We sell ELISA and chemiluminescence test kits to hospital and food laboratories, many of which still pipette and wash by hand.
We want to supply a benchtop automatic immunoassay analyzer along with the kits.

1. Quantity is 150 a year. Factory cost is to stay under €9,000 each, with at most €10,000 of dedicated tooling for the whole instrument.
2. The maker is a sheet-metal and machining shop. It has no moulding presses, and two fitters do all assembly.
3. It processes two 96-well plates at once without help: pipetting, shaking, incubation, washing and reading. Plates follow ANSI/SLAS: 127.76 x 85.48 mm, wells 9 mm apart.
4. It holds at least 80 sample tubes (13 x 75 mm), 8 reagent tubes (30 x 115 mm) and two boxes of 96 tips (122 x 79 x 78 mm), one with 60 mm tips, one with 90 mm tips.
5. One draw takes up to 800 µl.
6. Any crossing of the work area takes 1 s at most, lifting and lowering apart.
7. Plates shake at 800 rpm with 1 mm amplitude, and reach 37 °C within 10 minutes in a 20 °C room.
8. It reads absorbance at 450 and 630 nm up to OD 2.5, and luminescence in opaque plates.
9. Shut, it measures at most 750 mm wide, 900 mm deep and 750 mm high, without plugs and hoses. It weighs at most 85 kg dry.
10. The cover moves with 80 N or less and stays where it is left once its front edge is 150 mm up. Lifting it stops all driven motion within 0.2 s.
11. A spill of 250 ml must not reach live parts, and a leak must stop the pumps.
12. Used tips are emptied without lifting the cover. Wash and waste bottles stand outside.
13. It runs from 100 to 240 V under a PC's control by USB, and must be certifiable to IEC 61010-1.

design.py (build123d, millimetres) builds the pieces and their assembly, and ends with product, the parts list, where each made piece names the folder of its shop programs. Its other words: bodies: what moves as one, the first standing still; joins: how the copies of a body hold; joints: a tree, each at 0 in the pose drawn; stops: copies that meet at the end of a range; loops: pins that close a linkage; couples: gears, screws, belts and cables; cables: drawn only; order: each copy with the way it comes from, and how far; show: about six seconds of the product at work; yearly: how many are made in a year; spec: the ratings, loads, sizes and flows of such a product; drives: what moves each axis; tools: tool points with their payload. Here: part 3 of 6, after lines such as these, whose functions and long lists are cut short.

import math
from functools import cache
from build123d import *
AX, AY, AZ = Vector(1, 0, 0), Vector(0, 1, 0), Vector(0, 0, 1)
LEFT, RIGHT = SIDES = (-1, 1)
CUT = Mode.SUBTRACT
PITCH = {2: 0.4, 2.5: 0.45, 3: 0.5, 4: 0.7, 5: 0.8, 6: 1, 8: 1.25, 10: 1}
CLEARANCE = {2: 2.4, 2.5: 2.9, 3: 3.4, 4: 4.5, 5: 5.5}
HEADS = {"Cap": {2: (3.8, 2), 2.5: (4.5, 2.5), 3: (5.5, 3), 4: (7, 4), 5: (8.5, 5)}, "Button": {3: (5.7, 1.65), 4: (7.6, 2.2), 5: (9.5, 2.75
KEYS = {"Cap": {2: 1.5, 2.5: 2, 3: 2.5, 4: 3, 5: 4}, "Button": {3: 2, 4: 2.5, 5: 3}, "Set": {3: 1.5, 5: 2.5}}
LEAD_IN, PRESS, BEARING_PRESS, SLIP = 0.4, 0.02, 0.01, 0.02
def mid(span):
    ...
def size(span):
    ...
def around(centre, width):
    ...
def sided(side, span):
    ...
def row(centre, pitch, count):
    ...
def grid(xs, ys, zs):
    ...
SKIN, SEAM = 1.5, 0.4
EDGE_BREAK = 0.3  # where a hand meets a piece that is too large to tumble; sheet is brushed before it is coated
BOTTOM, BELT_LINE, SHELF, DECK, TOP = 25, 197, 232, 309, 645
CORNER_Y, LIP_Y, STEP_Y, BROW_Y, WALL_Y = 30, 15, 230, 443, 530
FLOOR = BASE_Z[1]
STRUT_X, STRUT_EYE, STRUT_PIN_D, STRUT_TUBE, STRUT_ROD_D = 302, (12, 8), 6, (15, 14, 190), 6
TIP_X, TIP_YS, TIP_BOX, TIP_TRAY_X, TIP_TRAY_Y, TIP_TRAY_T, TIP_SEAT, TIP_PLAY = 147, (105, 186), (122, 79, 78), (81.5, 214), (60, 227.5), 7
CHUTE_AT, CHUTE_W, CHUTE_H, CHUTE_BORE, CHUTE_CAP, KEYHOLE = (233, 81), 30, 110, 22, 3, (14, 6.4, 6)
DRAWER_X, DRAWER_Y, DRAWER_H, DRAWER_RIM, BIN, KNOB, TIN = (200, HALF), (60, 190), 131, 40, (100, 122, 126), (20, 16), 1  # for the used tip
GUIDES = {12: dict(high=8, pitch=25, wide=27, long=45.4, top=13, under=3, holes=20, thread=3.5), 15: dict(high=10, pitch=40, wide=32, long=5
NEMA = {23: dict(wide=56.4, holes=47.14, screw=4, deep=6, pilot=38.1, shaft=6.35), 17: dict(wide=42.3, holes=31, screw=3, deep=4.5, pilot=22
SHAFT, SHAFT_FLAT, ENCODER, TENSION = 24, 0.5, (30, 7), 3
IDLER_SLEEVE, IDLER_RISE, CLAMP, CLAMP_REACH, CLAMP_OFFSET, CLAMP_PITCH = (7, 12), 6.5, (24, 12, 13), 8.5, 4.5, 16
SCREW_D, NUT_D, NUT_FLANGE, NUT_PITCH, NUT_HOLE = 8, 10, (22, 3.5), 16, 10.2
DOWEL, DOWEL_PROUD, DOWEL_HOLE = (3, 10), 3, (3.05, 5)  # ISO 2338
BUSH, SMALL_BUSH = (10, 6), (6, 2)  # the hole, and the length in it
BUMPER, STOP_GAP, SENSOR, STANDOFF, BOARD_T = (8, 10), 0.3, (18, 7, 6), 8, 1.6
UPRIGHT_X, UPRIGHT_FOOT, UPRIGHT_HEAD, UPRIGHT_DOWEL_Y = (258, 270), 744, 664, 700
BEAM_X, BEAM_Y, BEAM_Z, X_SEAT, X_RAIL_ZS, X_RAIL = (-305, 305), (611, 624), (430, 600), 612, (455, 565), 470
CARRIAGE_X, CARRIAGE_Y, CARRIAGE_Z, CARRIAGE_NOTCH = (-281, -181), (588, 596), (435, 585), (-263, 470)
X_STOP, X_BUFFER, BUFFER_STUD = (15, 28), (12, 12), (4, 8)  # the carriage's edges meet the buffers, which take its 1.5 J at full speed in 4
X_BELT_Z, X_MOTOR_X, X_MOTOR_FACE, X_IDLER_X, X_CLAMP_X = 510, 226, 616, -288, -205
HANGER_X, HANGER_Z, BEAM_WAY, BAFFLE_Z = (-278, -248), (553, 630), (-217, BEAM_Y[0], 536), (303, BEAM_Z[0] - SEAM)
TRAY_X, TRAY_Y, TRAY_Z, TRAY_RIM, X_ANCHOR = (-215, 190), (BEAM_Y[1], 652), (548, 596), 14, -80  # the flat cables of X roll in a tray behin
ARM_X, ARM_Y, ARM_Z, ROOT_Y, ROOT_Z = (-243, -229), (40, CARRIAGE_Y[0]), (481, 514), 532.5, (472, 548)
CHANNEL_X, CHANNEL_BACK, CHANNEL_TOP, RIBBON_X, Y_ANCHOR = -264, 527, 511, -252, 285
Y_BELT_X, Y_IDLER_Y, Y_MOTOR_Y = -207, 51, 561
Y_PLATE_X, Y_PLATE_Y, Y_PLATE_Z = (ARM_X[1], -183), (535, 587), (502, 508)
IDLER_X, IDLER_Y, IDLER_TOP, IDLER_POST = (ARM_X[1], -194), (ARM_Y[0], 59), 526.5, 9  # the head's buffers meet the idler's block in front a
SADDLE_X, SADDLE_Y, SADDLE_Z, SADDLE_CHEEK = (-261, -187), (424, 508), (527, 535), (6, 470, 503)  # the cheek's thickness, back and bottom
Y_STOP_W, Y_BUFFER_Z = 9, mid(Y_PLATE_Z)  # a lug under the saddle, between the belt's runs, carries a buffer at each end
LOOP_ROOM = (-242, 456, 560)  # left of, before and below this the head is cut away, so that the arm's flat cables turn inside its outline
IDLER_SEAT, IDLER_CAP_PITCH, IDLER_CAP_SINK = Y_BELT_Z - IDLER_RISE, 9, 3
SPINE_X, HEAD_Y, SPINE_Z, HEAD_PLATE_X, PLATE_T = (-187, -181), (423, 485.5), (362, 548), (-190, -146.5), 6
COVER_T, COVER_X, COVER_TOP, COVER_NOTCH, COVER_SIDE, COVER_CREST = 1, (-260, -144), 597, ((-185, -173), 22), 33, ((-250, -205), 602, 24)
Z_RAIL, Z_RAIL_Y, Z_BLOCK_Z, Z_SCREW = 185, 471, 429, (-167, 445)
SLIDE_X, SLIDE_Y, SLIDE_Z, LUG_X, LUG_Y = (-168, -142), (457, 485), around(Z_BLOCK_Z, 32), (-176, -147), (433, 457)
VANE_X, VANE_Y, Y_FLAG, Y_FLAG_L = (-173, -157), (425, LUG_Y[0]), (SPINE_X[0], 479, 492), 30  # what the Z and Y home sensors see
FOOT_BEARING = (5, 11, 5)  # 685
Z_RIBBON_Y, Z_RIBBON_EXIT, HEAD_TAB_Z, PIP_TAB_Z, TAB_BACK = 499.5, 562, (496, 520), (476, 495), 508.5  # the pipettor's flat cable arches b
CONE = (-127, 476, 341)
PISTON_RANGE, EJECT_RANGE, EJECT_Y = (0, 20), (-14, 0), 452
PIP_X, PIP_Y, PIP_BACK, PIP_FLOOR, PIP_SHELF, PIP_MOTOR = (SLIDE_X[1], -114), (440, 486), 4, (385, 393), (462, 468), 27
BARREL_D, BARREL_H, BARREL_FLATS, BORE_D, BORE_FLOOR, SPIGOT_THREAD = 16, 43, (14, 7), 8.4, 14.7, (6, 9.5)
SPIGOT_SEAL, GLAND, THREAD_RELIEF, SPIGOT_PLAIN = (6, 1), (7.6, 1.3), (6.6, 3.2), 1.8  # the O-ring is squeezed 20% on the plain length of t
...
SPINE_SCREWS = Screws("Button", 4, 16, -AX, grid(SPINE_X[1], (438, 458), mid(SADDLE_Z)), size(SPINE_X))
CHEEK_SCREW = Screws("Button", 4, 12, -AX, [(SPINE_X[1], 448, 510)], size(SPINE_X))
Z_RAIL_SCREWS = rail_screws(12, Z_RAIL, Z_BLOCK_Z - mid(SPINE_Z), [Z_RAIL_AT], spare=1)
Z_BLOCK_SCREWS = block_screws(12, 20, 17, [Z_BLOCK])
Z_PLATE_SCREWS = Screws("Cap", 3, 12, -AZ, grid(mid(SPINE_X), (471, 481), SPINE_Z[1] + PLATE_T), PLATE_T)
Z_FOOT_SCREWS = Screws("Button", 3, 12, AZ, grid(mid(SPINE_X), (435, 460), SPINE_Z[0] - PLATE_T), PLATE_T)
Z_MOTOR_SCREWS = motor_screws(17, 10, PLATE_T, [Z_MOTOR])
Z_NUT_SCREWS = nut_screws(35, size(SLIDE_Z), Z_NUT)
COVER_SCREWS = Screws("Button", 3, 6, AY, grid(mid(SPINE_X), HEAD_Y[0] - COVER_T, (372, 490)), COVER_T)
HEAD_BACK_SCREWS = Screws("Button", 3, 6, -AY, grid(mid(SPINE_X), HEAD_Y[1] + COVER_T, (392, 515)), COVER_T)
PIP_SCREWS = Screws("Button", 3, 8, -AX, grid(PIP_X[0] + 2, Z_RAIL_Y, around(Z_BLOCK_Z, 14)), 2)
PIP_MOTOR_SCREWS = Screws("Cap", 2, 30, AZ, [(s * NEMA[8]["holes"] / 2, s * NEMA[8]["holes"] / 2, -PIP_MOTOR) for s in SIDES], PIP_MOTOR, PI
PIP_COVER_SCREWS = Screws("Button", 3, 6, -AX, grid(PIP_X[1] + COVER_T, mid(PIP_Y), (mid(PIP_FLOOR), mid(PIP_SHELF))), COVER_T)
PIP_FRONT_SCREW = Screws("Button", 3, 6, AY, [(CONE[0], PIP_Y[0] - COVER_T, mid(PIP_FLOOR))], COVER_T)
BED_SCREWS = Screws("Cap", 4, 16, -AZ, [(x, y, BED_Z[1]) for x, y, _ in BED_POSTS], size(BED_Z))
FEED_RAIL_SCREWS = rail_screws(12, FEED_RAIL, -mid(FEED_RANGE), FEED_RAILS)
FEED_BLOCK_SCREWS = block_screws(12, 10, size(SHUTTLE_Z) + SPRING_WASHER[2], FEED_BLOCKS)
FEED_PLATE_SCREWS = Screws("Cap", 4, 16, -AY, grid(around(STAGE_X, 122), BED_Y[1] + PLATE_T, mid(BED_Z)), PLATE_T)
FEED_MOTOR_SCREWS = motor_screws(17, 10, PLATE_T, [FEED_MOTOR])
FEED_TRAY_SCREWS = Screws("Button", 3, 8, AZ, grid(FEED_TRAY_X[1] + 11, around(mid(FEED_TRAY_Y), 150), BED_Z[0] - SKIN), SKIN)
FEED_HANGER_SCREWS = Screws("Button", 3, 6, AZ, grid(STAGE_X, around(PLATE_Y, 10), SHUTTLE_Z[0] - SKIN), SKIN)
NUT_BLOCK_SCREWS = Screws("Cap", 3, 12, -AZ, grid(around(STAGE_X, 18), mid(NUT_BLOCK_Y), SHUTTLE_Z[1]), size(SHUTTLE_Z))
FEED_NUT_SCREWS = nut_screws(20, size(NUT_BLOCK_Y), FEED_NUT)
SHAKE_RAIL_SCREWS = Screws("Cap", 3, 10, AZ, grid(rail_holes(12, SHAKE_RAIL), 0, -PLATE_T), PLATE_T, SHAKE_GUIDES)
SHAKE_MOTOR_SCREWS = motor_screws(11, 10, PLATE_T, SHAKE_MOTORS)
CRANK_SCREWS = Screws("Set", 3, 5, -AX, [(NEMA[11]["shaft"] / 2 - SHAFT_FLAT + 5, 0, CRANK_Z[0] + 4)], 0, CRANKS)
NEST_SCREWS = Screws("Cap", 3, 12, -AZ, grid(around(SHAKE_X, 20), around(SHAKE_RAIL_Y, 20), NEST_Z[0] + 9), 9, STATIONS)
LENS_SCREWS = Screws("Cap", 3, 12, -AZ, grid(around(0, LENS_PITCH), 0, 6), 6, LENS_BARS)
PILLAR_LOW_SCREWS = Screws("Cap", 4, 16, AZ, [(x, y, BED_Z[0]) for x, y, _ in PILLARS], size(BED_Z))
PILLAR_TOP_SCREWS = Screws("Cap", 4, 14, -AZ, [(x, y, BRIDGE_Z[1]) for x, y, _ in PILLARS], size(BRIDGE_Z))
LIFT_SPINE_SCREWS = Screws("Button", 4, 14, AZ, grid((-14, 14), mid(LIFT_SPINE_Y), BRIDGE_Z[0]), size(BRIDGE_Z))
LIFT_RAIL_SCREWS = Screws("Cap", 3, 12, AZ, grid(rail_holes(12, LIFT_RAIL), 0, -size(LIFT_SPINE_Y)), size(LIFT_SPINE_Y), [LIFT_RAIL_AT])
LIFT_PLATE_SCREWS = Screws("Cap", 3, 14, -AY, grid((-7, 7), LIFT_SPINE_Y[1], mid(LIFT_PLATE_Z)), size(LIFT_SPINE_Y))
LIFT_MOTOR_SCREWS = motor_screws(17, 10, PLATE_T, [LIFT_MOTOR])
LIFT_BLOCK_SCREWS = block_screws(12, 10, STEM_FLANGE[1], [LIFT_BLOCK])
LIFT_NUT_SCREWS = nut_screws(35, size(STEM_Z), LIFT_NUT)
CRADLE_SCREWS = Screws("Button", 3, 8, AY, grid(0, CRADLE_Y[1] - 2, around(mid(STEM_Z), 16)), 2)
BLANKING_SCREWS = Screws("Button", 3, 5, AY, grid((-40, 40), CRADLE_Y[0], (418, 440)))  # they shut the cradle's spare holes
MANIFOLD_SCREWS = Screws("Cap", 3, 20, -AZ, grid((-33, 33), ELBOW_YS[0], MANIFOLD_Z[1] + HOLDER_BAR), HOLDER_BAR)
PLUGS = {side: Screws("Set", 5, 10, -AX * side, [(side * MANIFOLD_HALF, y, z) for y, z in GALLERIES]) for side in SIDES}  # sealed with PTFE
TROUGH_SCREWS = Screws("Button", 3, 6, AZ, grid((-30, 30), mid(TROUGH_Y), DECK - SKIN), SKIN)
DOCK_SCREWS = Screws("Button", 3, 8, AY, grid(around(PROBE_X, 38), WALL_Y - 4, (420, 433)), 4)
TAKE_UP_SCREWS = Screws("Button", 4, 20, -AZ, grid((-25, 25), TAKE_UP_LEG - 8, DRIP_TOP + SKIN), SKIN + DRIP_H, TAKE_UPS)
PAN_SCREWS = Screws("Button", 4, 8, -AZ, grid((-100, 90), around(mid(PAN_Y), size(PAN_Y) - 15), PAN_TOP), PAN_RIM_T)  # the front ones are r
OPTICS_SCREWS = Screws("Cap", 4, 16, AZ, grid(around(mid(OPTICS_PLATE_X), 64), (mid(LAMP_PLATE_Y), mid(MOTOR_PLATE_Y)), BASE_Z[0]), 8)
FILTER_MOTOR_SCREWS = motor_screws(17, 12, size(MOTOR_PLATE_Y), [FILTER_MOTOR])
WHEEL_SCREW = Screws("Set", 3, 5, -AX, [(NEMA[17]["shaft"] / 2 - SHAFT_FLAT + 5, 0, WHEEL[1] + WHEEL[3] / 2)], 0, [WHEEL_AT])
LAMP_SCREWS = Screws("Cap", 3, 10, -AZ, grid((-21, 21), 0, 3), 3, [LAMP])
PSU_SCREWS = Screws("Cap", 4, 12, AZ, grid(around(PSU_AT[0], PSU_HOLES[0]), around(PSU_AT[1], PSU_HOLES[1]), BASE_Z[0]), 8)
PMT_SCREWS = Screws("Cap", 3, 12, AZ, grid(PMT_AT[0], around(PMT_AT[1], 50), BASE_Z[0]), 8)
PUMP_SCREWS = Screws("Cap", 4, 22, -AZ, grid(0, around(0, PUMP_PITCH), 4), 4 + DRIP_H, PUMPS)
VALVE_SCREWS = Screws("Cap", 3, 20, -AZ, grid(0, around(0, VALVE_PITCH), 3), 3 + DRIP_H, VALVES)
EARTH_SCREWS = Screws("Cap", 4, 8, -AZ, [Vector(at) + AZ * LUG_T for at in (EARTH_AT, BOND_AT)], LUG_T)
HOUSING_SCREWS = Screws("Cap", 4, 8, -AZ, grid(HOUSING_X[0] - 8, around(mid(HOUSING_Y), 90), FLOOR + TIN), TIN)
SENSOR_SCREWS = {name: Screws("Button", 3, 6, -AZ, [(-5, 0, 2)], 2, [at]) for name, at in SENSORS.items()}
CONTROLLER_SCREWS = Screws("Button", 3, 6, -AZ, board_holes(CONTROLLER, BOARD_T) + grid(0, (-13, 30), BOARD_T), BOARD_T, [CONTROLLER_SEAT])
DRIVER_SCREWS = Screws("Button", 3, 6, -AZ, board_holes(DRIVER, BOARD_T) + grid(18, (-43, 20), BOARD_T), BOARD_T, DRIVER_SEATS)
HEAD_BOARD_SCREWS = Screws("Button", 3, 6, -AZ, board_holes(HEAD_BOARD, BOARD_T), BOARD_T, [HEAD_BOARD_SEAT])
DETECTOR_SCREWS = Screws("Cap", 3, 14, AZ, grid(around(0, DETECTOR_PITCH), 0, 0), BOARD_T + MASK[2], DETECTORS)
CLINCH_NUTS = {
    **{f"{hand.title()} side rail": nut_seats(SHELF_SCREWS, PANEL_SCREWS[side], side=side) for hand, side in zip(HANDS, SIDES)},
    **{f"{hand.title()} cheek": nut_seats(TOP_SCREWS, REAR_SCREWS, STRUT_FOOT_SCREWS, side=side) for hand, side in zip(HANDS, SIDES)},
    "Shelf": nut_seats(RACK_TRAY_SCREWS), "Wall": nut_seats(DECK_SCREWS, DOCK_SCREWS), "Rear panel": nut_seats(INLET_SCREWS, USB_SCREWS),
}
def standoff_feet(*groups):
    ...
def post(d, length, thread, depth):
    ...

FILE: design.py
def make_tip_tray():
    top = SHELF + TIP_TRAY_T
    with BuildPart() as part:
        block(TIP_TRAY_X, TIP_TRAY_Y, (SHELF, top), r=3)
        for y in TIP_YS:
            block(around(TIP_X, TIP_BOX[0] + TIP_PLAY), around(y, TIP_BOX[1] + TIP_PLAY), (top - TIP_SEAT, top), CUT, r=3.5)
        chamfer([edge for pocket in part.faces().sort_by(Axis.Z)[-1].inner_wires() for edge in pocket.edges()], LEAD_IN)
        tap(TIP_TRAY_SCREWS, through=TIP_TRAY_T - TIP_SEAT)
    return part.part


def make_tip_chute():
    (x, y), top, (hole, slot, reach) = CHUTE_AT, SHELF + CHUTE_H, KEYHOLE
    with BuildPart() as part:
        block(around(x, CHUTE_W), around(y, CHUTE_W), (SHELF, top))
        drill(CHUTE_BORE, [(x, y, SHELF)], AZ, CHUTE_H - CHUTE_CAP)
        drill(hole, [(x, y, top)], -AZ, CHUTE_CAP)
        block(around(x, slot), (y - reach - slot / 2, y), (top - CHUTE_CAP, top), CUT, r=slot / 2)
        tap(CHUTE_SCREWS)
    return part.part


# ---- X stage
def make_upright():
    front, foot = BEAM_Y[1], FLOOR + 110
    with BuildPart() as part:
        prism([(front, FLOOR), (UPRIGHT_FOOT, FLOOR), (UPRIGHT_FOOT, foot), (UPRIGHT_HEAD, BEAM_Z[1]), (front, BEAM_Z[1])], AX, around(0, size(UPRIGHT_X)))
        prism([(front + 20, FLOOR + 28, 12), (UPRIGHT_FOOT - 22, FLOOR + 28, 12), (UPRIGHT_FOOT - 22, foot), (UPRIGHT_HEAD + 15, BEAM_Z[0] - 40, 12), (front + 20, BEAM_Z[0] - 40, 12)], AX, around(0, size(UPRIGHT_X)), CUT)
        blind_thread(5, [(0, y, FLOOR) for x, y, _ in UPRIGHT_SCREWS.points if x > 0], AZ, 12)
        blind_thread(5, [(0, front, z) for x, _, z in BEAM_SCREWS.points if x > 0], AY, 12)
        blind_thread(3, [(0, front, z) for x, _, z in BAFFLE_SCREWS.points if x > 0], AY, 5)
        bore(DOWEL_HOLE[0], [(0, front, z) for x, _, z in BEAM_DOWELS if x > 0], AY, DOWEL_HOLE[1])
        bore(DOWEL_HOLE[0], [(0, UPRIGHT_DOWEL_Y, FLOOR)], AZ, DOWEL_HOLE[1])
    return part.part


def make_light_baffle():
    with BuildPart() as part:
        block(around(0, 2 * UPRIGHT_X[1]), (BEAM_Y[1] - TIN, BEAM_Y[1]), BAFFLE_Z, r=3, along=AY)
        clear(BAFFLE_SCREWS)
    return part.part


def slots(group, travel, along):
    """Slots for the screws of a motor that is slid to tension its belt."""
    for way, points in group.axes(False, 0):
        for point in points:
            slot(point, way, group.grip, CLEARANCE[group.d], travel, along)


def slot(point, way, depth, wide, travel, along):
    with BuildSketch(Plane(point, x_dir=along, z_dir=way)) as outline:
        SlotCenterToCenter(travel, wide)
    extrude(outline.sketch, depth, mode=CUT)


def make_x_beam():
    motor = NEMA[23]
    with BuildPart() as part:
        block(BEAM_X, BEAM_Y, BEAM_Z)
        for z in X_RAIL_ZS:
            block(BEAM_X, (BEAM_Y[0], X_SEAT), around(z, 15.1), CUT)
        for x in row(-20, 135, 3):
            block(around(x, 115), (X_MOTOR_FACE, BEAM_Y[1]), around(X_BELT_Z, 56), CUT, r=12, along=AY)
        block(around(X_MOTOR_X, motor["wide"] + 2 * TENSION), (X_MOTOR_FACE, BEAM_Y[1]), around(X_BELT_Z, motor["wide"] + 1), CUT, r=6, along=AY)
        slot(X_MOTOR.position, -AY, X_MOTOR_SCREWS.grip, motor["pilot"] + 0.1, TENSION, AX)
        slots(X_MOTOR_SCREWS, TENSION, AX)
        drill(10, [BEAM_WAY], AY, size(BEAM_Y))
        bore(DOWEL[0] - PRESS, BEAM_DOWELS, -AY, size(BEAM_Y))
        clear(BEAM_SCREWS, X_STOP_SCREWS)
        tap(X_RAIL_SCREWS, through=BEAM_Y[1] - X_SEAT)
        tap(X_IDLER_SCREW, SENSOR_SCREWS["x"], through=size(BEAM_Y))
        tap(TRAY_SCREWS)
    return part.part


def make_x_stop():
    """Stands in the lower rail's seat, which keys it, and holds a buffer in the carriage's plane."""
    wide, long = X_STOP
    with BuildPart() as part:
        block(around(0, wide), around(0, wide), (0, long))
        blind_thread(X_STOP_SCREWS.d, [(0, 0, 0)], AZ, X_STOP_SCREWS.length - X_STOP_SCREWS.grip)
        drill(BUFFER_STUD[0], [(-wide / 2, 0, X_SEAT - mid(CARRIAGE_Y))], AX, wide)
    return part.part


def make_x_carriage():
    (left, right), (low, high), (notch_x, notch_z) = CARRIAGE_X, CARRIAGE_Z, CARRIAGE_NOTCH
    with BuildPart() as part:
        prism([(notch_x, low, 5), (right, low, 5), (right, high, 5), (left, high, 5), (left, notch_z, 5), (notch_x, notch_z, 3)], AY, CARRIAGE_Y)
        bore(DOWEL[0] - PRESS, ROOT_DOWELS, AY, size(CARRIAGE_Y))
        clear(X_BLOCK_SCREWS, X_CLAMP_SCREWS, ROOT_SCREWS)
        tap(HANGER_SCREWS, through=size(CARRIAGE_Y))
    return part.part


def make_cable_hanger():
    y, top = CARRIAGE_Y[0] - SKIN, HANGER_Z[1]
    with BuildPart() as part:
        block(HANGER_X, (y, y + SKIN), HANGER_Z, r=2, along=AY)
        flange((HANGER_X[0], y, top), (HANGER_X[1], y, top), AZ, AY, TRAY_Y[1] - y)
        clear(HANGER_SCREWS)
    return part.part


def make_cable_tray():
    (left, right), (front, back), low = TRAY_X, TRAY_Y, TRAY_Z[0]
    with BuildPart() as part:
        block(TRAY_X, TRAY_Y, (low, low + SKIN))
        flange((left, front, low), (right, front, low), -AY, AZ, size(TRAY_Z))
        flange((left, back, low), (right, back, low), AY, AZ, TRAY_RIM)
        clear(TRAY_SCREWS)
    return part.part


# ---- Arm
def make_arm():
    (front, back), (low, high) = ARM_Y, ARM_Z
    with BuildPart() as part:
        prism([(front, low), (ROOT_Y + 4, low, 6), (ROOT_Y + 13, ROOT_Z[0], 6), (back, ROOT_Z[0]), (back, ROOT_Z[1]), (ROOT_Y, ROOT_Z[1], 3), (ROOT_Y, high, 3), (front, high)], AX, ARM_X)
        bore(DOWEL_HOLE[0], ROOT_DOWELS, -AY, DOWEL_HOLE[1])
        clear(Y_PLATE_SCREWS)
        clear(IDLER_BLOCK_SCREWS, sunk=size(ARM_X) - IDLER_BLOCK_SCREWS.grip)
        tap(Y_RAIL_SCREWS, ROOT_SCREWS, CHANNEL_SCREWS, SENSOR_SCREWS["y"])
    return part.part


def make_cable_channel(edge=EDGE_BREAK):
    # The flat cables' loop runs out of its open front; a lip that let them pass would be too short to fold
    low = ARM_Z[0] - SKIN
    with BuildPart() as part:
        block((CHANNEL_X, ARM_X[1]), (ARM_Y[0], CHANNEL_BACK), (low, ARM_Z[0]))
        flange((CHANNEL_X, ARM_Y[0], low), (CHANNEL_X, CHANNEL_BACK, low), -AX, AZ, CHANNEL_TOP - low)
        clear(CHANNEL_SCREWS)
        break_edges(part, edge)
    return part.part


def make_idler_block():
    with BuildPart() as part:
        block(IDLER_X, IDLER_Y, (ARM_Z[0], IDLER_SEAT))
        tap(Y_IDLER_SCREW, IDLER_BLOCK_SCREWS, IDLER_CAP_SCREWS)
    return part.part


def make_idler_cap():
    with BuildPart() as part:
        block(IDLER_X, IDLER_Y, (IDLER_SEAT, IDLER_TOP))
        block((IDLER_X[0] + IDLER_POST, IDLER_X[1]), IDLER_Y, (IDLER_SEAT, IDLER_SEAT + IDLER_SLEEVE[1]), CUT)
        clear(Y_IDLER_SCREW)
        clear(IDLER_CAP_SCREWS, sunk=IDLER_CAP_SINK)
    return part.part


def make_y_motor_plate():
    with BuildPart() as part:
        block(Y_PLATE_X, Y_PLATE_Y, Y_PLATE_Z)
        slot(Y_MOTOR.position, AZ, PLATE_T, NEMA[17]["pilot"] + 0.2, TENSION, AY)
        slots(Y_MOTOR_SCREWS, TENSION, AY)
        tap(Y_PLATE_SCREWS)
    return part.part


# ---- Head
def make_saddle():
    """Its milled cheek and two dowels set the Z axis plumb."""
    (left, right), (front, back), (a, b), (room_x, room_y, _), (t, cheek_back, cheek_low) = SADDLE_X, SADDLE_Y, around(Y_BELT_X, 12), LOOP_ROOM, SADDLE_CHEEK
    outline = [(room_x, front, 1), (a, front), (a, 463, 5.5), (b, 463, 5.5), (b, front), (right, front), (right, back, 3), (left + 11, back, 3), (left + 11, HEAD_Y[1], 5.5), (left, HEAD_Y[1] - 11), (left, room_y, 1), (room_x, room_y, 5.5)]
    with BuildPart() as part:
        prism(outline, AZ, SADDLE_Z)
        block((right - t, right), (front, cheek_back), (cheek_low, SADDLE_Z[0]))
        block(around(Y_BELT_X, Y_STOP_W), Y_STOP_Y, (Y_BUFFER_Z - X_BUFFER[0] / 2, SADDLE_Z[0]))
        for at in Y_BUFFERS:
            blind_thread(BUFFER_STUD[0], [at.position], -at.z_axis.direction, BUFFER_STUD[1])
        bore(DOWEL_HOLE[0], SPINE_DOWELS, -AX, t)
        clear(Y_BLOCK_SCREWS, Y_CLAMP_SCREWS)
        tap(SPINE_SCREWS, through=right - Y_BELT_X)  # both open fully into the notch
        tap(CHEEK_SCREW, through=t)
        drill(3, standoff_feet(HEAD_BOARD_SCREWS), -AZ, size(SADDLE_Z))
    return part.part


def make_spine():
    (front, back), (low, high), step = HEAD_Y, SPINE_Z, Z_RAIL_Y - 6
    with BuildPart() as part:
        prism([(front, low), (back, low), (back, high), (step, high), (step, high - 4, 3.2), (front, high - 4)], AX, SPINE_X)
        bore(DOWEL[0] - PRESS, SPINE_DOWELS, AX, size(SPINE_X))
        clear(SPINE_SCREWS, CHEEK_SCREW)
        tap(Z_RAIL_SCREWS, SENSOR_SCREWS["z"], through=size(SPINE_X))
        drill(3, [Y_FLAG], AX, size(SPINE_X))
        tap(Z_PLATE_SCREWS, Z_FOOT_SCREWS, COVER_SCREWS, HEAD_BACK_SCREWS)
    return part.part


def make_z_motor_plate():
    with BuildPart() as part:
        block(HEAD_PLATE_X, HEAD_Y, (SPINE_Z[1], SPINE_Z[1] + PLATE_T), r=1)
        drill(NEMA[17]["pilot"] + 0.2, [Z_MOTOR.position], -AZ, PLATE_T)
        clear(Z_MOTOR_SCREWS, Z_PLATE_SCREWS)
    return part.part


def make_head_foot():
    with BuildPart() as part:
        block((SPINE_X[0], HEAD_PLATE_X[1]), HEAD_Y, (SPINE_Z[0] - PLATE_T, SPINE_Z[0]), r=1)
        bore(FOOT_BEARING[1] - BEARING_PRESS, [Z_BEARING.position], AZ, FOOT_BEARING[2])
        drill(FOOT_BEARING[1] - 2, [Z_BEARING.position], AZ, PLATE_T)
        clear(Z_FOOT_SCREWS)
    return part.part


def make_z_slide():
    with BuildPart() as part:
        block(SLIDE_X, SLIDE_Y, SLIDE_Z)
        block(LUG_X, LUG_Y, SLIDE_Z)
        block(VANE_X, VANE_Y, SLIDE_Z)
        bore(NUT_HOLE, [Z_NUT.position], -AZ, size(SLIDE_Z))
        clear(Z_BLOCK_SCREWS, sunk=size(SLIDE_X) - Z_BLOCK_SCREWS.grip)
        clear(Z_NUT_SCREWS)
        tap(PIP_SCREWS)
    return part.part


HEAD_LOW = SPINE_Z[0] - PLATE_T


def head_outline():
    (left, right), low = COVER_X, SADDLE_Z[1] + SEAM
    return [(SPINE_X[0], HEAD_LOW), (right, HEAD_LOW), (right, COVER_TOP), (left, COVER_TOP), (left, low), (SPINE_X[0], low)]


def make_head_cover():
    (left, right), y, deep, rise = COVER_X, HEAD_Y[0] - COVER_T, size(HEAD_Y) + COVER_T - SEAM, 2 * COVER_T + 0.2
    ((a, b), notch), (room_x, _, room_z) = COVER_NOTCH, LOOP_ROOM
    with BuildPart() as part:
        prism(head_outline(), AY, (y, y + COVER_T))
        block((a, b), (y, y + COVER_T), (COVER_TOP - notch, COVER_TOP), CUT)
        flange((left + rise, y, COVER_TOP), (a, y, COVER_TOP), AZ, AY, deep, COVER_T)
        flange((b, y, COVER_TOP), (right - rise, y, COVER_TOP), AZ, AY, deep, COVER_T)
        block((left, room_x), (y, y + COVER_T), (SADDLE_Z[1], room_z), CUT)
        flange((left, y, room_z), (left, y, COVER_TOP - rise), -AX, AY, deep, COVER_T)
        flange((right, y, HEAD_LOW), (right, y, COVER_TOP - rise), AX, AY, deep, COVER_T)
        block((right - COVER_T, right), (y + COVER_SIDE, y + deep), (HEAD_LOW, SPINE_Z[1]), CUT)  # the way for the Z slide
        clear(COVER_SCREWS)
    return part.part


def make_head_back():
    y, ((a, b), top, deep) = HEAD_Y[1] + COVER_T, COVER_CREST
    with BuildPart() as part:
        prism(head_outline(), AY, (y - COVER_T, y))
        block((a, b), (y - COVER_T, y), (COVER_TOP, top))
        flange((a, y, top), (b, y, top), AZ, -AY, deep, COVER_T)
        flange(*((COVER_X[1], HEAD_Y[1], z) for z in HEAD_TAB_Z), AX, AY, TAB_BACK - HEAD_Y[1], COVER_T, relieved=(True, True))
        block(around(HEAD_BOARD_AT[0] + HEAD_PLUGS["pipettor"][0], 20), (y - COVER_T, y), (SADDLE_Z[0], Z_RIBBON_EXIT + 4), CUT, r=3, along=AY)  # for the pipettor's flat cable
        clear(HEAD_BACK_SCREWS)
    return part.part


def make_pipettor_body():
    with BuildPart() as part:
        block(PIP_X, PIP_Y, (PIP_FLOOR[0], PIP_SHELF[1]))
        block((PIP_X[0] + PIP_BACK, PIP_X[1]), PIP_Y, (PIP_FLOOR[1], PIP_SHELF[0]), CUT)
        for y in PIP_Y:
            block(around(PIP_X[1], 3), around(y, 3), (PIP_FLOOR[0], PIP_SHELF[1]), CUT)  # room for the cover's bends
        bore(NEMA[8]["pilot"] + 0.25, [at.position for at in PIP_MOTORS], -AZ, size(PIP_SHELF))
        bore(SPIGOT_THREAD[0] + 0.1, [(*CONE[:2], PIP_FLOOR[0])], AZ, size(PIP_FLOOR))
        bore(GUIDE_D, [(CONE[0], EJECT_Y, PIP_FLOOR[0])], AZ, size(PIP_FLOOR))
        clear(PIP_SCREWS, sunk=PIP_BACK - PIP_SCREWS.grip)
        tap(PIP_MOTOR_SCREWS, through=size(PIP_SHELF))
        tap(PIP_COVER_SCREWS, PIP_FRONT_SCREW)
    return part.part


def make_pipettor_cover():
    x, front, back, low, high = PIP_X[1] + COVER_T, PIP_Y[0] - COVER_T, PIP_Y[1] + SEAM + COVER_T, PIP_FLOOR[0], PIP_SHELF[1] + PIP_MOTOR
    with BuildPart() as part:
        block((x - COVER_T, x), (front, back), (low, high))
        block((x - COVER_T, x), (back, TAB_BACK), PIP_TAB_Z)
        flange((x, front, low), (x, front, high), -AY, -AX, x - PIP_X[0], COVER_T)
        flange((x, back, low), (x, back, PIP_TAB_Z[0] - 1.2 * COVER_T), AY, -AX, x - PIP_X[0], COVER_T, relieved=(False, True))
        block((x - COVER_T, x), around(mid(PIP_Y), PIP_WINDOW[0]), PIP_WINDOW[1], CUT, r=1, along=AX)
        drill(SMALL_BUSH[0], [(x, mid(PIP_Y), PIP_WAY)], -AX, COVER_T)
        clear(PIP_COVER_SCREWS, PIP_FRONT_SCREW)
    return part.part


def spanner_flats(across, d, z):
    for side in SIDES:
        block(around(0, d), sided(side, (across / 2, d)), z, CUT)


def make_barrel():
    (thread, depth), (gland, gland_h), (relief, relief_h), (room, room_h) = SPIGOT_THREAD, GLAND, THREAD_RELIEF, SEAL_ROOM
    ledge = BARREL_H - PISTON_BUSH_H - room_h
    cylinder = [(room + 2 * LEAD_IN, BARREL_H), (room, BARREL_H - LEAD_IN), (room, ledge), (BORE_D, ledge), (BORE_D, BORE_FLOOR), (thread - 1, BORE_FLOOR)]
    port = [(thread - 1, depth + 1.5), (thread, depth + 1.5), (thread, relief_h), (relief, relief_h), (relief, gland_h), (gland, gland_h), (gland, 0.3), (gland + 0.6, 0)]
    with BuildPart() as part:
        spun([*eased(BARREL_D, 0, BARREL_H), *cylinder, *port])
        spanner_flats(BARREL_FLATS[0], BARREL_D, (0, BARREL_FLATS[1]))
        drill(3, [(0, -BARREL_D / 2, PORT_HEIGHT)], AY, BARREL_D / 2)
    return part.part


def make_piston_bush():
    with BuildPart() as part:
        spun([(PISTON_BUSH_BORE, 0), *eased(SEAL_ROOM[0] + PLASTIC_PRESS, 0, PISTON_BUSH_H, 0.3)[:2], (SEAL_ROOM[0] + PLASTIC_PRESS, PISTON_BUSH_H), (PISTON_BUSH_BORE, PISTON_BUSH_H)])
    return part.part


def make_piston():
    length = size(PISTON_Z)
    with BuildPart() as part:
        spun([(0, 0), *eased(PISTON_D, 0, length), (0, length)])
        blind_thread(3, [(0, 0, length)], -AZ, PISTON_DEPTH)
    return part.part


def make_crosshead():
    wide, nose, t = CROSSHEAD
    with BuildPart() as part:
        block((PIP_X[0] + PIP_BACK + 0.25 - CONE[0], nose), around(0, wide + 6), (0, t), r=1)
        drill(3.1, [(0, 0, 0)], AZ, t)
    return part.part


def make_spigot():
    (nose, nose_h), (tip, root), (neck, neck_h), (collar, collar_h), (thread, depth), (fine, wide) = CONE_NOSE, CONE_DS, NECK, SPIGOT_FLANGE, SPIGOT_THREAD, AIR_DS
    shoulder, seat_z, end = CONE_H + SHOULDER_H, PIP_FLOOR[0] - CONE[2], PIP_FLOOR[1] + depth - CONE[2]
    cone = [(fine, 0), (nose, 0), (tip, nose_h), (root, CONE_H), (SHANK_D, CONE_H), (SHANK_D, shoulder), (neck, shoulder), (neck, shoulder + neck_h), (SHANK_D, shoulder + neck_h)]
    with BuildPart() as part:
        spun([*cone, (SHANK_D, seat_z - collar_h), (collar, seat_z - collar_h), (collar, seat_z), (thread, seat_z), (thread, end - 0.7), (thread - 1.4, end), (wide, end), (wide, AIR_STEP), (fine, AIR_STEP)])
        low, high = around(TIP_SEAL_Z, TIP_GROOVE)
        spun([(TIP_SEAL[0], low), (SHANK_D, low), (SHANK_D, high), (TIP_SEAL[0], high)], CUT)
        spanner_flats(SPIGOT_FLATS, collar, (seat_z - collar_h, seat_z))
    return part.part


def make_ejector():
    """The long collar slides on the spigot, strips the tip and locks a tool; the yoke's bevels square the tool and clamp it."""
    (x, y, _), (low, high) = CONE, COLLAR_Z
    with BuildPart() as part:
        block(around(x, YOKE_W), (EJECT_Y - 6, PIP_Y[1]), (high - YOKE_T, high), r=3)
        chamfer(part.faces().sort_by(Axis.Z)[0].edges(), YOKE_EDGE)
        rods(COLLAR_D, [(x, y, low)], AZ, high - low)
        chamfer(part.faces().sort_by(Axis.Z)[0].edges(), LEAD_IN)
        rods(GUIDE_D - 0.1, [(x, EJECT_Y, high)], AZ, GUIDE_TOP - high)
        bore(SHANK_D + 0.2, [(x, y, high)], -AZ, high - low)
        blind_thread(3, [(x, EJECT_Y, GUIDE_TOP)], -AZ, EJECT_THREAD)
    return part.part


# ---- Plate stage
def make_bed():
    (left, right), (front, back), (a, b), start = around(STAGE_X, BED_W), BED_Y, around(STAGE_X, BED_SLOT[0]), BED_SLOT[1]
    with BuildPart() as part:
        prism([(left, front, 6), (right, front, 6), (right, back, 6), (b, back), (b, start, 8), (a, start, 8), (a, back), (left, back, 6)], AZ, BED_Z)
        drill(FERRULE_D + 2, [at.position for at in LENS_BARS], -AZ, size(BED_Z))
        clear(BED_SCREWS, PILLAR_LOW_SCREWS)
        tap(FEED_RAIL_SCREWS, LENS_SCREWS, FEED_TRAY_SCREWS, SENSOR_SCREWS["feed"], through=size(BED_Z))
        drill(3, [at.position for at in FEED_BUMPERS], -AZ, size(BED_Z))
        tap(FEED_PLATE_SCREWS)
    return part.part


def make_feed_motor_plate():
    with BuildPart() as part:
        block(around(STAGE_X, FEED_PLATE[0]), (BED_Y[1], BED_Y[1] + PLATE_T), around(FEED_Z, FEED_PLATE[1]), r=5, along=AY)
        drill(NEMA[17]["pilot"] + 0.2, [FEED_MOTOR.position], -AY, PLATE_T)
        clear(FEED_PLATE_SCREWS, FEED_MOTOR_SCREWS)
    return part.part


def make_shuttle():
    with BuildPart() as part:
        block(around(STAGE_X, SHUTTLE_W), SHUTTLE_Y, SHUTTLE_Z, r=5)
        for x in STATION_XS:
            block(around(x, WINDOW[0]), around(PLATE_Y, WINDOW[1]), SHUTTLE_Z, CUT, r=5)
        drill(NEMA[11]["pilot"] + 0.2, [at.position for at in SHAKE_MOTORS], AZ, PLATE_T)
        drill(BUSH[0], [(station * Pos(*HEATER_WAY)).position for station in STATIONS], AZ, PLATE_T)
        clear(FEED_BLOCK_SCREWS, NUT_BLOCK_SCREWS, SHAKE_RAIL_SCREWS, SHAKE_MOTOR_SCREWS)
        tap(FEED_HANGER_SCREWS, SENSOR_SCREWS["left"], SENSOR_SCREWS["right"], through=PLATE_T)
    return part.part


def make_feed_hanger():
    """Reaches down through the bed's slot, and carries the moving clamp of the shuttle's flat cables."""
    (x, end), (front, back), low, top = FEED_HANGER_X, FEED_HANGER_Y, FEED_HANGER_LOW, SHUTTLE_Z[0]
    with BuildPart() as part:
        block((x, x + SKIN), FEED_HANGER_Y, (low, top))
        flange((x + SKIN, front, top), (x + SKIN, back, top), AZ, -AX, FEED_HANGER_FOOT)
        flange((x, front, low), (x, back, low), -AZ, AX, end - x)
        clear(FEED_HANGER_SCREWS)
    return part.part


def make_feed_tray():
    (left, right), (front, back), low, top = FEED_TRAY_X, FEED_TRAY_Y, FEED_TRAY_LOW, BED_Z[0]
    with BuildPart() as part:
        block(FEED_TRAY_X, FEED_TRAY_Y, (low, low + SKIN))
        flange((left, front, low), (left, back, low), -AX, AZ, TRAY_RIM)
        flange((right, front, low), (right, back, low), AX, AZ, top - low)
        flange((right - SKIN, front, top), (right - SKIN, back, top), AZ, AX, FEED_TRAY_FOOT)
        clear(FEED_TRAY_SCREWS)
    return part.part


def make_nut_block():
    with BuildPart() as part:
        block(around(STAGE_X, NUT_BLOCK_W), NUT_BLOCK_Y, NUT_BLOCK_Z)
        bore(NUT_HOLE, [FEED_NUT.position], -AY, size(NUT_BLOCK_Y))
        clear(FEED_NUT_SCREWS)
        tap(NUT_BLOCK_SCREWS)
    return part.part


WELLS = grid(row(0, WELL_PITCH, 8), row(0, WELL_PITCH, 12), 0)

def make_nest():
    """Two plungers press the plate against the other two walls. ANSI/SLAS 1 footprint, with corners of any radius."""
    (wide, long), (low, high), (relief, inset) = NEST, NEST_Z, CORNER_RELIEF
    xs, ys = ((-across / 2 - NEST_PLAY, across / 2) for across in PLATE[:2])
    with BuildPart() as part:
        prism([(-wide / 2, -long / 2, 5), (NEST_TAB, -long / 2, 5), (NEST_TAB, long / 2, 5), (-wide / 2, long / 2, 5)], AZ, NEST_Z)
        with BuildSketch(Plane.XY.offset(NEST_FLOOR)) as pocket:
            with Locations((mid(xs), mid(ys))):
                Rectangle(size(xs), size(ys))
            with Locations(grid(*(around(mid(span), size(span) - 2 * inset) for span in (xs, ys)), 0)):
                Circle(relief / 2)
            fillet([corner for wall in pocket.edges().filter_by(GeomType.LINE) for corner in wall.vertices()], 1.5)
        extrude(pocket.sketch, high - NEST_FLOOR, mode=CUT)
        chamfer(part.faces().sort_by(Axis.Z)[-1].inner_wires()[0].edges(), NEST_LEAD_IN)
        for at in PLUNGERS:
            drill(PLUNGER[0], [at.position], -at.z_axis.direction, PLUNGER[1])
        drill(LIGHT_HOLE, [(x, y, low) for x, y, _ in WELLS], AZ, NEST_FLOOR - low)
        slot((SHAKE_X, SHAKE_MOTOR_Y, low), AZ, high - low, ROLLER[1] + 0.06, 4 * SHAKE, AX)
        drill(EYE_HOLE, [(SHAKE_X, SHAKE_SENSOR_Y, low)], AZ, high - low)  # beside the vane the home sensor sees nothing within its range
        clear(NEST_SCREWS, own=True, sunk=high - low - NEST_SCREWS.grip)
    return part.part


def make_eccentric():
    """Its vane passes the home sensor, so that the nest stops within 0.05 of the middle of its throw."""
    (low, shoulder, high), (reach, wide, t) = CRANK_Z, INDEX_VANE
    flank = AX.rotate(Axis.Z, -math.degrees(math.asin((CRANK_HUB - wide) / (2 * reach - wide))))
    root, tip = flank * (CRANK_HUB / 2), flank * (wide / 2) - AY * (reach - wide / 2)
    with BuildPart() as part:
        rods(CRANK_HUB, [(0, 0, low)], AZ, shoulder - low - 1)
        prism([(-root.X, root.Y), (-tip.X, tip.Y), (tip.X, tip.Y), (root.X, root.Y)], AZ, (shoulder - 1 - t, shoulder - 1))
        rods(wide, [(0, wide / 2 - reach, shoulder - 1)], -AZ, t)
        rods(ROLLER[0] + 2, [(SHAKE, 0, shoulder - 1)], AZ, 1)
        rods(ROLLER[0] + BEARING_PRESS, [(SHAKE, 0, shoulder)], AZ, high - shoulder)
        chamfer(part.edges().sort_by(Axis.Z)[-1], LEAD_IN)
        bore(NEMA[11]["shaft"] + SLIP, [(0, 0, low)], AZ, high - low)
        drill(3, [(0, 0, CRANK_SCREWS.points[0][2])], AX, CRANK_HUB / 2)
    return part.part


def make_pillar():
    return post(*PILLAR)


def make_bridge():
    with BuildPart() as part:
        block(around(STAGE_X, BED_W), BRIDGE_Y, BRIDGE_Z, r=5)
        drill(LENS_SEAT[0], LENSES, AZ, LENS_SEAT[1])
        drill(LENS_APERTURE, LENSES, -AZ, size(BRIDGE_Z))
        clear(PILLAR_TOP_SCREWS, LIFT_SPINE_SCREWS)
        tap(DETECTOR_SCREWS, through=size(BRIDGE_Z))
    return part.part


def make_detector_mask():
    """Shuts each photodiode in a black cell of its own; the ninth sees only the lamp, through a fibre."""
    (long, wide, high), (cell_w, cell_l, deep), (fibre, fibre_z), xs = MASK, MASK_CELL, REFERENCE_FIBRE, row(0, WELL_PITCH, 8)
    with BuildPart() as part:
        block(around(0, long), around(0, wide), (0, high), r=2)
        for x in (*xs, REFERENCE_X):
            block(around(x, cell_w), around(0, cell_l), (high - deep, high), CUT, r=2.2)
        drill(LENS_APERTURE, grid(xs, 0, 0), AZ, high)
        drill(fibre + 0.1, [(REFERENCE_X, wide / 2, fibre_z)], -AY, wide / 2)
        drill(CLEARANCE[3], DETECTOR_SCREWS.points, AZ, high)
    return part.part


# ---- Washer and probe
def make_lift_spine():
    with BuildPart() as part:
        block(around(0, 2 * LIFT_HALF), LIFT_SPINE_Y, (BRIDGE_Z[1], LIFT_TOP))
        clear(LIFT_RAIL_SCREWS, LIFT_PLATE_SCREWS)
        tap(LIFT_SPINE_SCREWS)
        tap(SENSOR_SCREWS["lift"], through=size(LIFT_SPINE_Y))
        drill(3, [LIFT_BUMPER.position], AY, size(LIFT_SPINE_Y))
    return part.part


def make_lift_motor_plate():
    with BuildPart() as part:
        block(around(0, 2 * LIFT_HALF), LIFT_PLATE_Y, LIFT_PLATE_Z)
        drill(NEMA[17]["pilot"] + 0.2, [LIFT_MOTOR.position], AZ, PLATE_T)
        clear(LIFT_MOTOR_SCREWS)
        tap(LIFT_PLATE_SCREWS)
    return part.part


def make_lift_slide():
    half, t = STEM_FLANGE
    with BuildPart() as part:
        block(around(0, 2 * STEM_HALF), STEM_Y, STEM_Z)
        block(around(0, 2 * half), (STEM_Y[1] - t, STEM_Y[1]), STEM_Z)
        bore(NUT_HOLE, [LIFT_NUT.position], AZ, size(STEM_Z))
        clear(LIFT_BLOCK_SCREWS, LIFT_NUT_SCREWS)
        tap(CRADLE_SCREWS)
    return part.part


def dock(x, half, y, z, prong_y, prong_z, dowels):
    """A back plate with two prongs, on whose dowels a tool hangs."""
    block(around(x, 2 * half), y, z, r=3, along=AY)
    for side in SIDES:
        block(around(x + side * (half - PRONG_W / 2), PRONG_W), (prong_y, y[0]), prong_z)
    bore(DOWEL[0] - PRESS, [(u, v, prong_z[1]) for u, v, _ in dowels], -AZ, size(prong_z))


def fairlead_seats(holder):
    for at in FAIRLEADS[holder]:
        drill(FAIRLEAD_HEAD[0], [at.position], at.z_axis.direction, FAIRLEAD_HEAD[1])
        drill(FAIRLEAD_TAIL[0] + 0.5, [at.position], at.z_axis.direction, FAIRLEAD_TAIL[1] + 0.3)


def make_cradle():
    with BuildPart() as part:
        dock(0, CRADLE_HALF, CRADLE_Y, CRADLE_Z, MANIFOLD_Y[0], PRONG_Z, WASH_DOWELS)
        fairlead_seats("Cradle")
        clear(CRADLE_SCREWS, sunk=size(CRADLE_Y) - CRADLE_SCREWS.grip)
        tap(BLANKING_SCREWS, through=size(CRADLE_Y))
    return part.part


def make_probe_dock():
    low, high = DOCK_Z
    with BuildPart() as part:
        dock(PROBE_X, DOCK_HALF, (CRADLE_Y[0], WALL_Y), (low - 3, high), PROBE_EAR_Y, (low, low + size(PRONG_Z)), PROBE_DOWELS)
        fairlead_seats("Probe dock")
        clear(DOCK_SCREWS, sunk=WALL_Y - CRADLE_Y[0] - DOCK_SCREWS.grip)
    return part.part


FLARE_MOUTH, FLARE_DEPTH = FAIRLEAD_BORE + 2 * FLARE[0] * (1 - math.cos(math.radians(FLARE[1]))), FLARE[0] * math.sin(math.radians(FLARE[1]))


def make_fairlead():
    """A hose or the fibre runs out over its flare; the liner that leads it to its take-up is pushed into the tail."""
    (head, head_h), (tail, long), (liner, socket) = FAIRLEAD_HEAD, FAIRLEAD_TAIL, LINER
    head += PLASTIC_PRESS
    corners = [(FLARE_MOUTH, 0), (head, 0), (head, head_h - 0.3), (head - 0.6, head_h), (tail, head_h), (tail, long), (liner + 0.1, long), (liner + 0.1, long - socket), (FAIRLEAD_BORE, long - socket), (FAIRLEAD_BORE, FLARE_DEPTH)]
    with BuildPart() as part:
        with BuildSketch(Plane.XZ) as section:
            with BuildLine():
                outline = Polyline([(d / 2, z) for d, z in corners])
                TangentArc(outline @ 1, outline @ 0, tangent=(0, -1))
            make_face()
        revolve(section.sketch, Axis.Z)
    return part.part


def make_take_up_plate():
    left, right = around(0, TAKE_UP_W)
    with BuildPart() as part:
        block((left, right), (0, SKIN), (DRIP_TOP, TAKE_UP_TOP))
        flange((left, 0, DRIP_TOP), (right, 0, DRIP_TOP), -AZ, AY, TAKE_UP_LEG)
        flange((left, SKIN, TAKE_UP_TOP), (right, SKIN, TAKE_UP_TOP), AZ, -AY, TAKE_UP_LEG)
        slot((0, 0, WEIGHT_Z + mid(WEIGHT_RANGE)), AY, SKIN, STRUT_PIN_D + 0.3, size(WEIGHT_RANGE), AZ)
        drill(BUSH[0], TAKE_UP_HOLES, -AZ, SKIN)
        clear(TAKE_UP_SCREWS, own=True)
    return part.part


def make_take_up_weight():
    (d, t), (root, wide) = WEIGHT, WEIGHT_GROOVE
    (a, b), rim = around(t / 2, wide), eased(d, 0, t, 1)
    with BuildPart() as part:
        spun([(0, 0), *rim[:2], (d, a), (root, a), (root, b), (d, b), *rim[2:], (0, t)])
        drill(STRUT_PIN_D + 0.1, [(0, 0, 0)], AZ, WEIGHT_SINK)
        drill(5, [(0, 0, 0)], AZ, t)
    return part.part


def grip_slot(x):
    """The spigot's shoulder slides in under a lip. The ejector then drops its collar into a round seat, which locks the tool
    against the pull of its leads, and its yoke into a vee, which squares it. The ejector's screw locks itself without power."""
    (slot_w, lip), (room_w, room_h), (seat_d, seat_h), y = GRIP_LIP, GRIP_ROOM, COLLAR_SEAT, (GRIP_FRONT, GRIP_FRONT + GRIP_DEPTH)
    floor, top = GRIP_SEAT - 1.5, GRIP_Z[1]
    narrow, wide = (YOKE_W / 2 - YOKE_EDGE + z - GRIP_SEAT for z in (floor, top))
    prism([(x - wide, top), (x - narrow, floor, 3.2), (x + narrow, floor, 3.2), (x + wide, top)], AY, (GRIP_FRONT, GRIP_BACK), CUT)
    block(around(x, COLLAR_D + 1), (GRIP_FRONT - 10, GRIP_Y + (COLLAR_D + 1) / 2), (LIP_TOP + seat_h, top), CUT, r=(COLLAR_D + 1) / 2)
    drill(seat_d, [(x, GRIP_Y, LIP_TOP)], AZ, seat_h)
    block(around(x, GRIP_THROAT), (GRIP_FRONT, GRIP_Y), (LIP_TOP, LIP_TOP + seat_h), CUT)
    block(around(x, room_w), y, (LIP_TOP - lip - room_h, LIP_TOP - lip), CUT, r=1.6, along=AY)
    block(around(x, slot_w), y, (LIP_TOP - lip - 2, LIP_TOP + seat_h), CUT)


def make_wash_holder():
    low = MANIFOLD_Z[1]
    with BuildPart() as part:
        prism([(-CRADLE_HALF, low), (CRADLE_HALF, low), (CRADLE_HALF, low + HOLDER_BAR), (GRIP_HALF, low + HOLDER_BAR, 3.5), (GRIP_HALF, GRIP_Z[1], 3), (-GRIP_HALF, GRIP_Z[1], 3), (-GRIP_HALF, low + HOLDER_BAR, 3.5), (-CRADLE_HALF, low + HOLDER_BAR)], AY, MANIFOLD_Y)
        block(around(0, 2 * GRIP_HALF), (GRIP_FRONT, MANIFOLD_Y[0]), (GRIP_Z[0] + 4, GRIP_Z[1]), r=3, along=AY)
        grip_slot(WASH_GRIP_X)
        for x, _, _ in ELBOWS:
            block(around(x, ELBOW_ROOM), (MANIFOLD_Y[0] + 1.2, MANIFOLD_Y[1]), around(low, 2 * ELBOW[1] + 3), CUT, r=3.2, along=AY)
        bore(DOWEL[0] + 0.2, [(x, y, low) for x, y, _ in WASH_DOWELS], AZ, HOLDER_BAR)
        clear(MANIFOLD_SCREWS)
    return part.part


def make_manifold():
    with BuildPart() as part:
        block(around(0, 2 * MANIFOLD_HALF), MANIFOLD_Y, MANIFOLD_Z)
        for elbow, passage, (y, z), (d, needle_y, _) in zip(ELBOWS, FEED_DS, GALLERIES, NEEDLES):
            drill(GALLERY_D, [(-MANIFOLD_HALF, y, z)], AX, 2 * MANIFOLD_HALF)
            drill(d + BOND_LINE, grid(row(0, WELL_PITCH, 8), needle_y, MANIFOLD_Z[0]), AZ, z - 1 - MANIFOLD_Z[0])
            drill(passage, [elbow], -AZ, MANIFOLD_Z[1] - z)
        blind_thread(ELBOW_THREAD[0], ELBOWS, -AZ, ELBOW_THREAD[1])
        tap(*PLUGS.values(), through=PLUGS[LEFT].length + 1.5 * PITCH[5])
        tap(MANIFOLD_SCREWS)
    return part.part


def trough_outline(play):
    """One rear corner is rounder than the others, so that the trough goes in one way only"""
    half, front, back = TROUGH_HALF - TROUGH_WALL - play, TROUGH_Y[0] + TROUGH_WALL + play, TROUGH_Y[1] - 2 - play
    return [(-half, front, 5.5), (half, front, 5.5), (half, back, 5.5), (-half, back, TROUGH_KEY)]


def make_trough_holder():
    (low, high), wall = TROUGH_Z, TROUGH_WALL
    with BuildPart() as part:
        block(around(0, 2 * TROUGH_HALF), TROUGH_Y, TROUGH_Z, r=2)
        prism(trough_outline(0), AZ, (low + wall, high), CUT)
        block(around(0, 2 * (TROUGH_HALF - wall)), TROUGH_Y, (low + TROUGH_FRONT, high), CUT)
        for side in SIDES:
            drill(WEEP_D, grid(side * TROUGH_HALF, around(mid(TROUGH_Y), WEEP_PITCH), WEEP_Z), -AX * side, 2 * wall)
        tap(TROUGH_SCREWS, through=wall)
    return part.part


def make_trough():
    (front, back), (low, high), wall = TROUGH_Y, TROUGH_Z, TROUGH_WALL
    half = TROUGH_HALF - wall - 0.3
    with BuildPart() as part:
        prism(trough_outline(0.3), AZ, (low + wall, high - 2))
        block(around(0, 2 * half - 8), (front + wall + 14, back - 5), (low + wall + 3, high), CUT, r=5.5)
    return part.part


def make_probe_holder():
    ear = DOCK_Z[0] + size(PRONG_Z)
    with BuildPart() as part:
        block(around(PROBE_X, 2 * PROBE_HALF), (GRIP_FRONT, MANIFOLD_Y[1]), (DOCK_Z[0] + 3, GRIP_Z[1]))
        block(around(PROBE_X, 2 * DOCK_HALF), (PROBE_EAR_Y, MANIFOLD_Y[1]), (ear, ear + HOLDER_BAR))
        block(around(PROBE_X, 2 * PROBE_HALF), (GRIP_FRONT, GRIP_FRONT + GRIP_DEPTH), (DOCK_Z[0], ear - 0.5), CUT)  # brings its weight over the ears
        grip_slot(PROBE_X)
        bore(DOWEL[0] + 0.2, [(x, y, ear) for x, y, _ in PROBE_DOWELS], AZ, HOLDER_BAR)
        drill(PROBE_D + 0.1, [(PROBE_X, PROBE_Y, DOCK_Z[0])], AZ, PROBE_Z[1] + 1 - DOCK_Z[0])
        fairlead_seats("Probe holder")
        drill(FAIRLEAD_BORE, [(PROBE_X, MANIFOLD_Y[1], FIBRE_Z)], -AY, MANIFOLD_Y[1] - PROBE_Y)
        block(around(PROBE_X, PROBE_SLOT), (PROBE_Y, MANIFOLD_Y[1]), (DOCK_Z[0], FIBRE_Z), CUT)
    return part.part


def optics_plate(y):
    block(OPTICS_PLATE_X, y, (FLOOR, OPTICS_TOP))
    tap(OPTICS_SCREWS)


def make_filter_motor_plate():
    with BuildPart() as part:
        optics_plate(MOTOR_PLATE_Y)
        drill(NEMA[17]["pilot"] + 0.2, [FILTER_MOTOR.position], -AY, size(MOTOR_PLATE_Y))
        drill(10, [FERRULE.position], -AY, size(MOTOR_PLATE_Y))
        clear(FILTER_MOTOR_SCREWS)
        tap(SENSOR_SCREWS["wheel"], through=size(MOTOR_PLATE_Y))
    return part.part


def make_lamp_plate():
    with BuildPart() as part:
        optics_plate(LAMP_PLATE_Y)
        drill(FILTER[0], [LAMP.position], AY, size(LAMP_PLATE_Y))
        tap(LAMP_SCREWS, through=size(LAMP_PLATE_Y))
    return part.part


def make_filter_wheel():
    d, t, hub, hub_h = WHEEL
    with BuildPart() as part:
        rods(d, [(0, 0, 0)], AZ, t)
        rods(hub, [(0, 0, t)], AZ, hub_h)
        bore(NEMA[17]["shaft"] + SLIP, [(0, 0, t + hub_h)], -AZ, t + hub_h)
        bore(FILTER[0] + 0.1, [at.position for at in FILTER_SEATS], AZ, FILTER[1] + NEUTRAL_T)
        drill(FILTER[0] - 2.4, [at.position for at in FILTER_SEATS], AZ, t)
        drill(INDEX_D, [(0, INDEX_R, 0)], AZ, t)
        drill(3, [(0, 0, WHEEL_SCREW.points[0][2])], AX, hub / 2)
    return part.part


# ---- Boards
def bare_board(outline, holes):
    with BuildPart() as part:
        block(around(0, outline[0]), around(0, outline[1]), (0, BOARD_T))
        drill(3.2, [(x, y, 0) for x, y, _ in holes], AZ, BOARD_T)
    return part.part


def make_controller_board():
    return bare_board(CONTROLLER, CONTROLLER_SCREWS.points)


def make_driver_board():
    return bare_board(DRIVER, DRIVER_SCREWS.points)


def make_head_board():
    return bare_board(HEAD_BOARD, HEAD_BOARD_SCREWS.points)


def make_detector_board():
    return bare_board(DETECTOR, DETECTOR_SCREWS.points)


# ---- Bought parts, modelled simply
def hexagon(across, z, mode=Mode.ADD):
    with BuildSketch(Plane.XY.offset(z[0])) as outline:
        RegularPolygon(across / 2, 6, major_radius=False)
    extrude(outline.sketch, size(z), mode=mode)


@cache
def make_screw(kind, d, length):
    head_d, head_h = (d, 0) if kind == "Set" else HEADS[kind][d]
    head = {"Set": [(d, 0)], "Cap": [(d, 0), (head_d, 0), (head_d, 0.9 * head_h), (head_d - 0.2 * head_h, head_h)], "Button": [(d, 0), (head_d, 0), (head_d, 0.15 * head_h), (0.9 * head_d, 0.4 * head_h), (0.8 * d, head_h)]}[kind]
    with BuildPart() as part:
        spun([(0, -length), (0.76 * d, -length), (d, 0.12 * d - length), *head, (0, head_h)])
        hexagon(KEYS[kind][d], (head_h - 0.4 * d, head_h), CUT)
    return part.part

def screws(piece):
    return [at * make_screw(group.kind, group.d, group.length) for group in Screws.groups if group.piece == piece for at in group.seats]


@cache
def make_ring(inner, d, length):
    with BuildPart() as part:
        spun([(inner, 0), (d, 0), (d, length), (inner, length)])
    return part.part


def make_turned(*profile):
    with BuildPart() as part:
        spun(profile)
    return part.part


def make_rail(width, length, tapped=False):
    guide = GUIDES[width]
    w, h, holes = width / 2, guide["high"], rail_holes(width, length)
    half = [(w, 0), (w, h - 3.6), (w - 1, h - 3), (w - 1, h - 2), (w, h - 1.4), (w, h)]
    with BuildPart() as part:
        prism(half + [(-y, z) for y, z in reversed(half)], AX, around(0, length))
        drill(3 if tapped else 3.5, grid(holes, 0, 0), AZ, h)
        if not tapped:
            drill(6, grid(holes, 0, h), -AZ, 4.5)
    return part.part
